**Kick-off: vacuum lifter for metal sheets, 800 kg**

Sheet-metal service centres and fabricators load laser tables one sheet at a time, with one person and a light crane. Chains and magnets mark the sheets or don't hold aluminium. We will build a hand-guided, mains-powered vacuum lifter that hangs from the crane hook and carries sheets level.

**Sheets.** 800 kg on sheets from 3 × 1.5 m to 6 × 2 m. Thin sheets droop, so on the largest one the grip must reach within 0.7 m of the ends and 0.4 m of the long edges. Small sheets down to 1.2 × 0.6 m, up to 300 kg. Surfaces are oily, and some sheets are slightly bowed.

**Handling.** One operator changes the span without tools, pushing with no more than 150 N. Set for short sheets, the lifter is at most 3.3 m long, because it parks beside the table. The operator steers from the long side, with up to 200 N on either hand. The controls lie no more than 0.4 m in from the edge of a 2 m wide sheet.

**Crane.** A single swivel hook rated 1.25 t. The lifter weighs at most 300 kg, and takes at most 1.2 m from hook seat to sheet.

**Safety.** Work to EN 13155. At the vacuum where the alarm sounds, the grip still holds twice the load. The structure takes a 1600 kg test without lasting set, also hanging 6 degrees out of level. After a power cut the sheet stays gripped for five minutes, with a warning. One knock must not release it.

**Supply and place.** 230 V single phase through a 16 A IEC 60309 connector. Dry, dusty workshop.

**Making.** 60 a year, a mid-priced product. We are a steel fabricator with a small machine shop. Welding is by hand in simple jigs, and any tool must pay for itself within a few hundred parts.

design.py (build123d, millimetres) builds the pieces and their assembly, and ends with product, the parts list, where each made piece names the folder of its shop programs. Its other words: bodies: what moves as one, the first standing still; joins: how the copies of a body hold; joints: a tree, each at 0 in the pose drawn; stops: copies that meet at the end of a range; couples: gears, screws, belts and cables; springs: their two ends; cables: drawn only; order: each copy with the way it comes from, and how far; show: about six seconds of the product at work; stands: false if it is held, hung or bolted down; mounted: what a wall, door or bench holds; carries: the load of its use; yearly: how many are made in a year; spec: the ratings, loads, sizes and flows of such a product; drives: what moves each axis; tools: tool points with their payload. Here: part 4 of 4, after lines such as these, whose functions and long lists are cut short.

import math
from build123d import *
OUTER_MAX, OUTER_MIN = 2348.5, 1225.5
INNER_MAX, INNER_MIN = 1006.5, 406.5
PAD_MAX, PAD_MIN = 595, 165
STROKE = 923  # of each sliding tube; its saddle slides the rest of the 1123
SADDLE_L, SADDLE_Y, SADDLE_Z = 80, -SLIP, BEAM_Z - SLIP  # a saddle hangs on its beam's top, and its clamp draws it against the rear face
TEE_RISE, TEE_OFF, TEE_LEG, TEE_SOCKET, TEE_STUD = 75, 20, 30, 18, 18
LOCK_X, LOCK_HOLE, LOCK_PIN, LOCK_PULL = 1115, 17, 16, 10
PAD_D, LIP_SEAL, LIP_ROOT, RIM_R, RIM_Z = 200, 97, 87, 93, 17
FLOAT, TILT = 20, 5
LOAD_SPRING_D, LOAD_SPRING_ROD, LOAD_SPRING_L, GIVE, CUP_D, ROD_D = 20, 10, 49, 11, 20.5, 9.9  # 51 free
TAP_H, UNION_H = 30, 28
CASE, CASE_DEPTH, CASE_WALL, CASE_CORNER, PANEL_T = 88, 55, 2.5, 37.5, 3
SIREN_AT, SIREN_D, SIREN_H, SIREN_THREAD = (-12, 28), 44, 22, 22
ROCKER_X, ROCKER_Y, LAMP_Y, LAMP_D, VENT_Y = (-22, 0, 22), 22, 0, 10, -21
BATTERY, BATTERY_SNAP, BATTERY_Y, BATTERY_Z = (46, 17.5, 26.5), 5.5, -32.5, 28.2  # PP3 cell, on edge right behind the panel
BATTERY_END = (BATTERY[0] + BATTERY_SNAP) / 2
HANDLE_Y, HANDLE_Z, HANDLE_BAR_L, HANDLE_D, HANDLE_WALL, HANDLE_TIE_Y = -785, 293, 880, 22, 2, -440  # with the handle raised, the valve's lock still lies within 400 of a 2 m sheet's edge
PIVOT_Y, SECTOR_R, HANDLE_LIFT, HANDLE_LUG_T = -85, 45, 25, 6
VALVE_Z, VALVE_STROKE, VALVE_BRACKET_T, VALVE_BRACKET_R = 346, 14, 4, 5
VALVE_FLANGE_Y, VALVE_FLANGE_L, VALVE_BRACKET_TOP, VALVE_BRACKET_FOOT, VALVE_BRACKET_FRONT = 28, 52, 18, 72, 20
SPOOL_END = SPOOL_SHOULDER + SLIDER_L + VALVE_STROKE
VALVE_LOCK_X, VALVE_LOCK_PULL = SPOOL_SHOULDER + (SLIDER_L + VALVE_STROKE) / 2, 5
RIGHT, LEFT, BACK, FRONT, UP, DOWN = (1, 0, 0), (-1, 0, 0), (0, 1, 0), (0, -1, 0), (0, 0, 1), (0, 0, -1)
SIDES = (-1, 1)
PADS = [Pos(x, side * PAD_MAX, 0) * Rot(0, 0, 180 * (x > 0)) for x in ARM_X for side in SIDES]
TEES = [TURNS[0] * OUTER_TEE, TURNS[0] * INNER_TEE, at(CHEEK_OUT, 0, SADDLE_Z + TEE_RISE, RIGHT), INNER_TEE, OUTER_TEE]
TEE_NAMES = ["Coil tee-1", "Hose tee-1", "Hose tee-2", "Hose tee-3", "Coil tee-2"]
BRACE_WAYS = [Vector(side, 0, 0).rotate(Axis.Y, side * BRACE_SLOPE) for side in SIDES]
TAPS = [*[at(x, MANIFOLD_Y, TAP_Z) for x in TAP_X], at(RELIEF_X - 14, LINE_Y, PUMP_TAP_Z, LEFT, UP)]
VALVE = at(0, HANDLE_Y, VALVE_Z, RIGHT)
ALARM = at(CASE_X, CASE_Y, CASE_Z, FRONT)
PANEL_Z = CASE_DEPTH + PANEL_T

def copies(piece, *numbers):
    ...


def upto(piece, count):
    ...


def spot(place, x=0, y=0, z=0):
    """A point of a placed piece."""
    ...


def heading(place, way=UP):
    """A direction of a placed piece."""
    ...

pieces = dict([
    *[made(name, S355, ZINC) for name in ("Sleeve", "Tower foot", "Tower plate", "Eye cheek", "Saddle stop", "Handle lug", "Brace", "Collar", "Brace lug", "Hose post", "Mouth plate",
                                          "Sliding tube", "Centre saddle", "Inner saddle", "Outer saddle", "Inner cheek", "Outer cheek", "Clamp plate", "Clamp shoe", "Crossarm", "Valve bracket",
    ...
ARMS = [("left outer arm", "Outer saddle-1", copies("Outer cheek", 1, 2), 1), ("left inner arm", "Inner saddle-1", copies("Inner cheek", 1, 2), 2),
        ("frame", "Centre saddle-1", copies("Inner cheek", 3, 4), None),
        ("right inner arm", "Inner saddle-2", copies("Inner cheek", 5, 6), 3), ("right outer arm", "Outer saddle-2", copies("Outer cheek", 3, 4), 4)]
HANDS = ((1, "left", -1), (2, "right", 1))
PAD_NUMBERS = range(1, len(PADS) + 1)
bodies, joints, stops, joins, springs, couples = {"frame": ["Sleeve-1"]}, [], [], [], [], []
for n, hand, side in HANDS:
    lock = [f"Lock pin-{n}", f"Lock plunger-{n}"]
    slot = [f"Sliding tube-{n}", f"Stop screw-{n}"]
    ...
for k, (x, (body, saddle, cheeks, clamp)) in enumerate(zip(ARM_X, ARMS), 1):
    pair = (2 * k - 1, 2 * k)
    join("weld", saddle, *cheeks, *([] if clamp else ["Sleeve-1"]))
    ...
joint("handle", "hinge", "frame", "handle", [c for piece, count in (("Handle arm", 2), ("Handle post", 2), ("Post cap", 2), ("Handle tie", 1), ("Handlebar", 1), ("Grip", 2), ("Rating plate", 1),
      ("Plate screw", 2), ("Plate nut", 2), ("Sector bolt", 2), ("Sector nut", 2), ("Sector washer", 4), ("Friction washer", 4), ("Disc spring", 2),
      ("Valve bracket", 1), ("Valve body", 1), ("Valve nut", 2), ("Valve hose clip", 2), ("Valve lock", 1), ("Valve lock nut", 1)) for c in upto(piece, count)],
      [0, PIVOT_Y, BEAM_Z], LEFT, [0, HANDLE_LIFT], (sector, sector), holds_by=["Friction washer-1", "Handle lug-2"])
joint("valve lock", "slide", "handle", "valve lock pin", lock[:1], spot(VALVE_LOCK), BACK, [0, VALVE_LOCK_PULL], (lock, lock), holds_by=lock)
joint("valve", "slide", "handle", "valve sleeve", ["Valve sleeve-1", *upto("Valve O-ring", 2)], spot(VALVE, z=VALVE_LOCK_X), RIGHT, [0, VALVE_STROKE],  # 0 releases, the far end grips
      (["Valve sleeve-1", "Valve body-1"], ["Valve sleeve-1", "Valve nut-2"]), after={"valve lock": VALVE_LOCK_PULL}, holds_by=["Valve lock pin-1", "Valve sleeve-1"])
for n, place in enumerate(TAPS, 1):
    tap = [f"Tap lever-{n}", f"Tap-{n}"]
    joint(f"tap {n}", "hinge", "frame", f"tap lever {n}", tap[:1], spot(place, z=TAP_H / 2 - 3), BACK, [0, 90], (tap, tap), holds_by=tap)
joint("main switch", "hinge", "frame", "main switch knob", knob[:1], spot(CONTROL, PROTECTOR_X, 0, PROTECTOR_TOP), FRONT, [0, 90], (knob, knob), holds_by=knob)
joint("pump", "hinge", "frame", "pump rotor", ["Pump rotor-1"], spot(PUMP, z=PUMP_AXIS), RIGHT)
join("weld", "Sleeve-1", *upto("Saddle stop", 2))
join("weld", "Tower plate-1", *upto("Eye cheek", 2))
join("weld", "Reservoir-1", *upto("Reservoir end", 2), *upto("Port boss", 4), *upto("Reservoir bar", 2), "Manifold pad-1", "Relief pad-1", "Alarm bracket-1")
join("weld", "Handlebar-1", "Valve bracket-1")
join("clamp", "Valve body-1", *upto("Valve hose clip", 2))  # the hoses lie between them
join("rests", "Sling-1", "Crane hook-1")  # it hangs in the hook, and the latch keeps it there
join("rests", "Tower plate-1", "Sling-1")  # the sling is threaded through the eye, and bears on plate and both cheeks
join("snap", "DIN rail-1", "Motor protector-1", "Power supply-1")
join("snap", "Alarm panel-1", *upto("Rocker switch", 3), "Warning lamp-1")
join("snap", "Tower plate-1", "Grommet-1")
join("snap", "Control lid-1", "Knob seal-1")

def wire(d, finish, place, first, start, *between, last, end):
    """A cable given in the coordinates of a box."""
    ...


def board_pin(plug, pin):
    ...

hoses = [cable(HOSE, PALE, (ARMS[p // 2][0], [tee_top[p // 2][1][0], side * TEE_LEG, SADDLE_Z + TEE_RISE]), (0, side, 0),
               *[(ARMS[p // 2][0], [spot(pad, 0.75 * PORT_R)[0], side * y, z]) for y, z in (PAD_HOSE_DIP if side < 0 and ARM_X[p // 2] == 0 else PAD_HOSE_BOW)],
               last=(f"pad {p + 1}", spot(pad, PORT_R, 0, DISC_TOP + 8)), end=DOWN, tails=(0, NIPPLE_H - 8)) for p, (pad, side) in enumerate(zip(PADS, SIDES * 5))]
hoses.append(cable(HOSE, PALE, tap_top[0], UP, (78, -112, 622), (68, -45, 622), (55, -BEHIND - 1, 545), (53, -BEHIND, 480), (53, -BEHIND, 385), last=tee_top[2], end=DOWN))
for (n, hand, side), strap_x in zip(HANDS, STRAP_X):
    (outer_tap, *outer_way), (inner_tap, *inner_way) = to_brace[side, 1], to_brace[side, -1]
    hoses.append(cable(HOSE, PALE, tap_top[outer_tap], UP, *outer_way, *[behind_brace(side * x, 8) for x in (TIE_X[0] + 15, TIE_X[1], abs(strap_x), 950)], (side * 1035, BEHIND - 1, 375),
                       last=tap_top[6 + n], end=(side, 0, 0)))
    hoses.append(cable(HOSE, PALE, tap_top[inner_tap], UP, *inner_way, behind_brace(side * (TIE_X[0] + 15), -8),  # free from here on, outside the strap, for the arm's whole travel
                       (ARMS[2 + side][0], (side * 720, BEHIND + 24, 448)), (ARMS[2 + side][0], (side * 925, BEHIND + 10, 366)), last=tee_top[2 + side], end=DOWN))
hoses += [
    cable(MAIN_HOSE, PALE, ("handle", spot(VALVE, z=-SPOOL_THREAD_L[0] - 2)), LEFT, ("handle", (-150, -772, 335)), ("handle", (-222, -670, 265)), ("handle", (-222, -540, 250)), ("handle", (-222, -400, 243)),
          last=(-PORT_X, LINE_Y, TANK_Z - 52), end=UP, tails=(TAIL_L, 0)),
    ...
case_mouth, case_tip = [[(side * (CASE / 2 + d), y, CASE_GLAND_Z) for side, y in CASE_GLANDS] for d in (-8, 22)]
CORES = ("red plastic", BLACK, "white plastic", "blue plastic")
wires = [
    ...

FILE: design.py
    *[wire(1.2, CORES[k], ALARM, start, (-side, 0, 0), *way, (board_pin(plug, pin)[0] + 2 * side, -13, 42), last=board_pin(plug, pin), end=DOWN)
      for plug, pins, side, start, way in (("J1", (0, 1), -1, case_mouth[0], [(-35.5, 12, 22), (-35.5, 7, 31), (-28, -2, 40)]), ("J2", range(4), 1, case_mouth[1], [(32, -23, 24), (30, -21, 37)]),
                                           ("J6", (0, 2), 1, case_mouth[2], [(35.5, 7, 22), (35.5, 4, 31), (24, -6, 40)]), ("J5", (0, 2), -1, (7 - CASE / 2, *SIREN_AT), [(-32, -12, 36)]))
      for k, pin in enumerate(pins)],
    *[wire(1.2, CORES[k], ALARM, (BATTERY_END - 1.5, BATTERY_Y + 6.5, 50 - 2 * k), BACK, (18, -16, 50 - 2 * k), (board_pin("J3", k)[0] + 3, -14, 44), last=board_pin("J3", k), end=DOWN) for k in (0, 1)],
    *[wire(1, "white plastic", ALARM, (x, y, PANEL_Z - 17), DOWN, (side * 16, y / 4 + 2, 39), (side * 34, 6 + k, 44), (side * 16, 33, 39), last=board_pin("J4", k), end=DOWN)
      for k, (x, y) in enumerate([*[(ROCKER_X[0], ROCKER_Y + d) for d in (-3.5, 3.5)], *[(d, LAMP_Y) for d in (-2.5, 0, 2.5)], *[(x, ROCKER_Y + d) for x in ROCKER_X[1:] for d in (3.5, -3.5)]])
      for side in [SIDES[k > 3]]],  # each with a loop, to lift the panel off
]


# ---------------------------------------------------------------- order of assembly


def put(names, way=None, travel=None, **more):
    return {"put": [names] if isinstance(names, str) else names, **({"from": list(way), "travel": travel} if way else {}), **more}


def group(name, way, travel, *steps):
    """Builds the steps aside, then brings them in as one."""
    return [{"group": name, "steps": list(steps)}, put(f"@{name}", way, travel)]


def both(piece, travel, inward=False):
    """The left and the right copy, each from its own side."""
    return [put(f"{piece}-{n}", (-side if inward else side, 0, 0), travel) for n, _, side in HANDS]


def saddle_steps(k, way, travel):
    _, saddle, cheeks, clamp = ARMS[k]
    clamp_steps = [put(f"Clamp plate-{clamp}", FRONT, 30), put(f"Clamp shoe-{clamp}", path=[[0, 12, 0], [SADDLE_L, 0, 0]])] if clamp else []  # a dab of grease keeps the shoe in until the beam does
    return group(f"saddle {k + 1}", way, travel, put(saddle), put(cheeks[0], LEFT, 25), put(cheeks[1], RIGHT, 25), *clamp_steps)


# Screws in tapped steel, ball nuts, valve nuts and plungers are set with threadlocker, pipe threads and the screws through the control box with sealant.
# The brace, arm and pivot bolts are pins: their nuts are only run up. The two collar screws centre the collar, at 3 N m; a stop screw is run in to its groove's floor
# and backed off; each is locked by its nut. The sector nuts are turned in until the disc springs are 3.6 high.
# Each weldment is plated or painted before anything is fitted to it; wires go in before their lids, hoses before the straps. These steps are not listed
order = [
    # the welded frame
    put("Sleeve-1"), *saddle_steps(2, RIGHT, 1250), *both("Tower foot", 1000), put(upto("Saddle stop", 2), FRONT, 20), put(copies("Handle lug", 2, 3), FRONT, 30),
    *group("tower", UP, 100, put("Tower plate-1"), put("Eye cheek-1", FRONT, 20), put("Eye cheek-2", BACK, 20)),
    *saddle_steps(1, LEFT, 230), *saddle_steps(3, RIGHT, 230)]
for (n, hand, side), way in zip(HANDS, BRACE_WAYS):
    out, lugs = (side, 0, 0), copies("Brace lug", 2 * n - 1, 2 * n)
    order += [
        put(f"Brace-{n}", [round(v, 5) for v in way], 75),
        *group(f"{hand} collar", out, 150, put(f"Collar-{n}"), put(f"Mouth plate-{n}", out, 20), put(lugs, UP, 20), put(f"Hose post-{n}", UP, 20),
               put([f"Lock boss-{n}", f"Screw pad-{3 * n - 2}", f"Roller lug-{2 * n - 1}"], FRONT, 20), put([*copies("Screw pad", 3 * n - 1, 3 * n), f"Roller lug-{2 * n}"], BACK, 20)),
        *group(f"{hand} roller", DOWN, 40, put(f"Mouth roller-{n}"), put(f"Roller bush-{2 * n - 1}", FRONT, 20), put(f"Roller bush-{2 * n}", BACK, 20)),
        put(f"Roller axle-{n}", FRONT, 140), put(f"Roller washer-{n}", BACK, 20), put(f"Roller nut-{n}", BACK, 20),
        *group(f"{hand} tube", out, 280, put(f"Sliding tube-{n}"), put(copies("Tail guide", 2 * n - 1, 2 * n), (-side, 0, 0), 20),
               put([f"Tail roller-{n}", f"Tail tyre-{n}"], (-side, 0, 0), 55), put(f"Tail axle-{n}", FRONT, 75)),
        put(f"Mouth guide-{n}", out, 1300), put(copies("Guide screw", *range(4 * n - 3, 4 * n + 1)), out, 15), *saddle_steps(4 * n - 4, out, 120),
        put(f"Tip screw-{n}", BACK, 20), put(f"Tip nut-{n}", path=[[0, -12, 0], [side * 40, 0, 0]]), put(f"Tube cap-{n}", out, 20)]
order += [
    put(upto("Brace bolt", 4), FRONT, 70), put(upto("Brace washer", 4), BACK, 40), put(upto("Brace nut", 4), BACK, 40),
    *[put(copies(piece, *numbers), way, 30) for numbers, way in (((1, 3), FRONT), ((2, 4), BACK)) for piece in ("Collar nut", "Collar screw")],
    put(upto("Stop nut", 2), BACK, 15), put(upto("Stop screw", 2), BACK, 35), *[put([f"Lock plunger-{n}", f"Lock pin-{n}"], FRONT, 40) for n in (1, 2)],
    put(upto("Clamp lever", 4), FRONT, 40)]
for k, place in enumerate(TEES, 1):
    out = Vector(heading(place))
    order += [put(TEE_NAMES[k - 1], path=[list(out * (TEE_STUD + 1)), [0, -120, 0]]), put(f"Tee nut-{k}", path=[list(out * -11), [0, -80, 0]])]
order += [put(upto("Crossarm", 5), DOWN, 60), put(upto("Arm bolt", 10), LEFT, 100), put(upto("Arm nut", 10), RIGHT, 30),
          put(copies("Arm cap", 1, 3, 5, 7, 9), FRONT, 20), put(copies("Arm cap", 2, 4, 6, 8, 10), BACK, 20), put(upto("Guide bush", 10), DOWN, 70), put(upto("Hand nut", 10), UP, 20)]
for p in PAD_NUMBERS:
    order += group(f"pad {p}", DOWN, 95, put(f"Pad disc-{p}"), put(f"Pad rubber-{p}", DOWN, 20), put(f"Inlet screen-{p}", UP, 12), put(f"Ball seat-{p}", DOWN, 30), put(f"Pad stem-{p}", UP, 20),
                   put(f"Ball nut-{p}", UP, 130), put(f"Pad nipple-{p}", UP, 12), put(f"Pad hose clip-{p}", UP, 20), put(f"Pad spring-{p}", UP, 130))
order += [
    put(upto("Stem washer", 10), UP, 70), put(upto("Load spring", 10), UP, 70), put(upto("Stem cap", 10), UP, 20), put(upto("Stem nut", 10), UP, 20),
    # the reservoir, dressed and leak-tested on a bench
    *group("reservoir", FRONT, 60, put("Reservoir-1"), *both("Reservoir end", 20), put(upto("Port boss", 2), FRONT, 15), put("Port boss-3", DOWN, 15), put("Port boss-4", UP, 15),
           put(upto("Reservoir bar", 2), BACK, 20), put(["Manifold pad-1", "Alarm bracket-1"], UP, 20), put("Relief pad-1", FRONT, 20),
           put("Drain plug-1", DOWN, 15), put("Hose elbow-1", FRONT, 15), put("Reservoir switch-1", UP, 12),
           *group("suction line", FRONT, 15, put("Port elbow-1"), put("Long nipple-1", LEFT, 12), put(["Filter head-1", "Filter element-1", "Filter bowl-1"], LEFT, 12),
                  put("Non-return valve-1", LEFT, 12), put("Relief valve-1", LEFT, 12), put("Silencer-1", DOWN, 12), put("Tap elbow-1", UP, 12), put(["Tap-6", "Tap lever-6"], LEFT, 12),
                  put("Hose union-6", LEFT, 12)),
           put(upto("Relief screw", 2), FRONT, 50),
           *group("manifold", UP, 20, put("Manifold-1"), put("End tee-1", LEFT, 12), put("Feed tee-1", RIGHT, 12), put("Gauge elbow-1", LEFT, 12), put("Vacuum switch-1", BACK, 12)),
           put(upto("Manifold screw", 2), UP, 35), put(["Gauge-1", "Gauge needle-1"], UP, 12), *[put([f"Tap-{n}", f"Tap lever-{n}"], UP, 12) for n in range(1, 6)], put(upto("Hose union", 5), UP, 12)),
    put("Pump shelf-1", BACK, 40), put(upto("Shelf washer", 4), BACK, 15), put(upto("Shelf bolt", 4), BACK, 40),
    # the control box, then the pump
    *group("control box", BACK, 30, put("Control box-1"), put(upto("Box gland", 2), DOWN, 12), put(upto("Box gland nut", 2), UP, 10), put("Earth stud-1", LEFT, 20),
           put("Earth nut-1", RIGHT, 18), put("Earth nut-2", RIGHT, 14), put("Mains inlet-1", RIGHT, 30), put(upto("Inlet screw", 4), RIGHT, 45), put(upto("Inlet nut", 4), LEFT, 25)),
    put(upto("Box bolt", 4), FRONT, 30), put(upto("Box nut", 4), BACK, 90), put("DIN rail-1", BACK, 90), put(upto("Rail screw", 2), BACK, 95),
    put(["Motor protector-1", "Main switch knob-1"], BACK, 90), put("Power supply-1", BACK, 90),
    *group("lid", BACK, 45, put(["Control lid-1", "Lid gasket-1"]), put("Knob seal-1", BACK, 10), put("Earth stud-2", BACK, 20), put("Earth nut-3", FRONT, 30), put("Earth nut-4", FRONT, 30)),
    put(upto("Lid screw", 4), BACK, 15), put("Grommet-1", FRONT, 25), put("Lead clamp-1", BACK, 20), put("Lead clamp screw-1", BACK, 20),
    put(upto("Pump mount", 4), UP, 20), put(upto("Mount nut", 4), DOWN, 15),
    put(["Pump housing-1", "Pump hood-1", "Pump stator-1", "Pump rotor-1", *upto("Pump bearing", 2)], path=[[0, 0, 19], [0, 250, 0]]),
    put(copies("Mount nut", 5, 6, 7, 8), UP, 14), put(["Hose union-7", "Silencer-2"], LEFT, 12), put("Safety valve-1", FRONT, 12),
    # the alarm box
    *group("alarm case", FRONT, 40, put("Alarm case-1"), put("Case gland-1", LEFT, 12), put(copies("Case gland", 2, 3), RIGHT, 12),
           put("Case gland nut-1", RIGHT, 8), put(copies("Case gland nut", 2, 3), LEFT, 8), put("Siren nut-1", FRONT, 45), put("Siren-1", LEFT, 12)),
    put(upto("Case screw", 2), FRONT, 65), put("Alarm board-1", FRONT, 40), put(upto("Board screw", 4), FRONT, 45), put("Battery-1", FRONT, 30),
    *group("alarm panel", FRONT, 25, put("Alarm panel-1"), put([*upto("Rocker switch", 3), "Warning lamp-1"], FRONT, 22)), put(upto("Panel screw", 4), FRONT, 15),
    # the handle with its valve
    *group("handle", FRONT, 100, put("Handlebar-1"), put("Valve bracket-1", RIGHT, 460), *both("Handle post", 220), put(upto("Handle arm", 2), BACK, 50), put("Handle tie-1", UP, 40),
           put(upto("Post cap", 2), UP, 15), *both("Grip", 120), put("Rating plate-1", FRONT, 10), put(upto("Plate screw", 2), FRONT, 35), put(upto("Plate nut", 2), BACK, 10),
           put("Valve body-1", RIGHT, 45), put("Valve nut-1", LEFT, 40),
           *group("valve sleeve", RIGHT, 100, put("Valve sleeve-1"), put("Valve O-ring-1", LEFT, 10), put("Valve O-ring-2", RIGHT, 10)),
           put("Valve nut-2", RIGHT, 40), *both("Valve hose clip", 20), put("Valve lock nut-1", UP, 40), put(["Valve lock-1", "Valve lock pin-1"], BACK, 22)),
    put(copies("Handle lug", 1, 4), UP, 80), *both("Pivot bolt", 60, inward=True), *both("Pivot nut", 25),
    *[step for n, hand, side in HANDS for inward, outward in [((-side, 0, 0), (side, 0, 0))] for step in (
        *group(f"{hand} sector bolt", inward, 65, put(f"Sector bolt-{n}"), put(f"Sector washer-{2 * n - 1}", outward, 65), put(f"Friction washer-{2 * n - 1}", outward, 65)),
        *[put(name, outward, 25) for name in (f"Friction washer-{2 * n}", f"Sector washer-{2 * n}", f"Disc spring-{n}", f"Sector nut-{n}")],
        put(f"Hose union-{7 + n}", path=[[-side * 9, 0, 0], [0, 0, 40]]), put(f"Coil union-{2 * n - 1}", outward, 12), put(f"Coil union-{2 * n}", UP, 12),
        put(f"Coil hose-{n}", path=[[side * 4, 0, 4], [0, 0, 80]]))],
    put([*upto("Hose strap", 2), *upto("Cable tie", 4)], in_place="tied"),
    put("Crane hook-1", UP, 50), put("Sling-1", in_place="threaded"),
]




def unlocked(amount):
    return {**{f"{hand} lock": LOCK_PULL * amount for _, hand, _ in HANDS}, **{f"{body} clamp": 90 * amount for body, _, _, clamp in ARMS if clamp},
            **{f"pad {p} clamp": 90 * amount for p in PAD_NUMBERS}}


def closed(amount):
    spans = {"telescope": -STROKE, "outer arm slide": OUTER_MIN - OUTER_MAX + STROKE, "inner arm slide": INNER_MIN - INNER_MAX}
    return {**{f"{hand} {name}": span * amount for _, hand, _ in HANDS for name, span in spans.items()}, **{f"pad {p} spread": (PAD_MIN - PAD_MAX) * amount for p in PAD_NUMBERS}}


def landed(amount):
    return {f"pad {p} float": FLOAT * amount for p in PAD_NUMBERS}


show = [
    {"move": unlocked(1), "seconds": 0.4}, {"move": closed(1), "seconds": 1.6}, {"move": closed(0), "seconds": 1.6},
    {"move": {**unlocked(0), "main switch": 90, "handle": HANDLE_LIFT}, "seconds": 0.5},
    {"move": {**landed(1), "pump": 1440, "valve lock": VALVE_LOCK_PULL}, "light": True, "seconds": 0.6},
    {"move": {"valve": VALVE_STROKE, "pump": 2880}, "seconds": 0.5},
    {"move": {**landed(0), "valve lock": 0, "handle": 0, "pump": 4320}, "light": False, "seconds": 0.5},
    {"move": {**{f"pad {p} give": -0.6 * GIVE for p in PAD_NUMBERS}, "pump": 5760}, "seconds": 0.4},
]

PAYLOAD = 800

product = {
    "name": "Telescopic ten-pad vacuum lifter for metal sheets, 800 kg",
    "yearly": 60,
    "pieces": pieces,
    "bodies": bodies,
    "joins": joins,
    "joints": joints,
    "stops": stops,
    "couples": couples,
    "springs": springs,
    "cables": hoses + wires,
    "drives": [{"joint": "pump", "by": ["Pump stator-1", "Pump rotor-1"], "rated": 0.85, "peak": 2, "speed": 2800 * 6}],
    "tools": [{"on": f"Pad disc-{p}", "at": spot(pad), "payload_kg": PAYLOAD / len(PADS)} for p, pad in enumerate(PADS, 1)],
    "carries": [{"on": upto("Pad disc", len(PADS)), "newtons": PAYLOAD * 9.81}],
    "order": order,
    "show": show,
    "stands": False,  # it works hanging from the crane; parked, it stands on its ten pads
    "mounted": ["Crane hook-1"],
    "spec": {
        "size": [2 * OUTER_MAX + PAD_D, PAD_MAX + PAD_D / 2 + VALVE_BRACKET_FRONT - HANDLE_Y, None], "grams": 240000, "volts": 230, "watts": 265,
        "flows": [{"of": "air", "bar": 0.8, "in": spot(VALVE, z=SPOOL_END), "out": spot(VALVE),
                   "open": {"valve": VALVE_STROKE}, "shut": {"valve": 0}, "bore": 2},
                  {"of": "air", "bar": 0.8, "in": spot(TAPS[5], z=1), "out": spot(TAPS[5], z=TAP_H - 6), "open": {"tap 6": 0}, "shut": {"tap 6": 90}, "bore": 4}],
    },
}
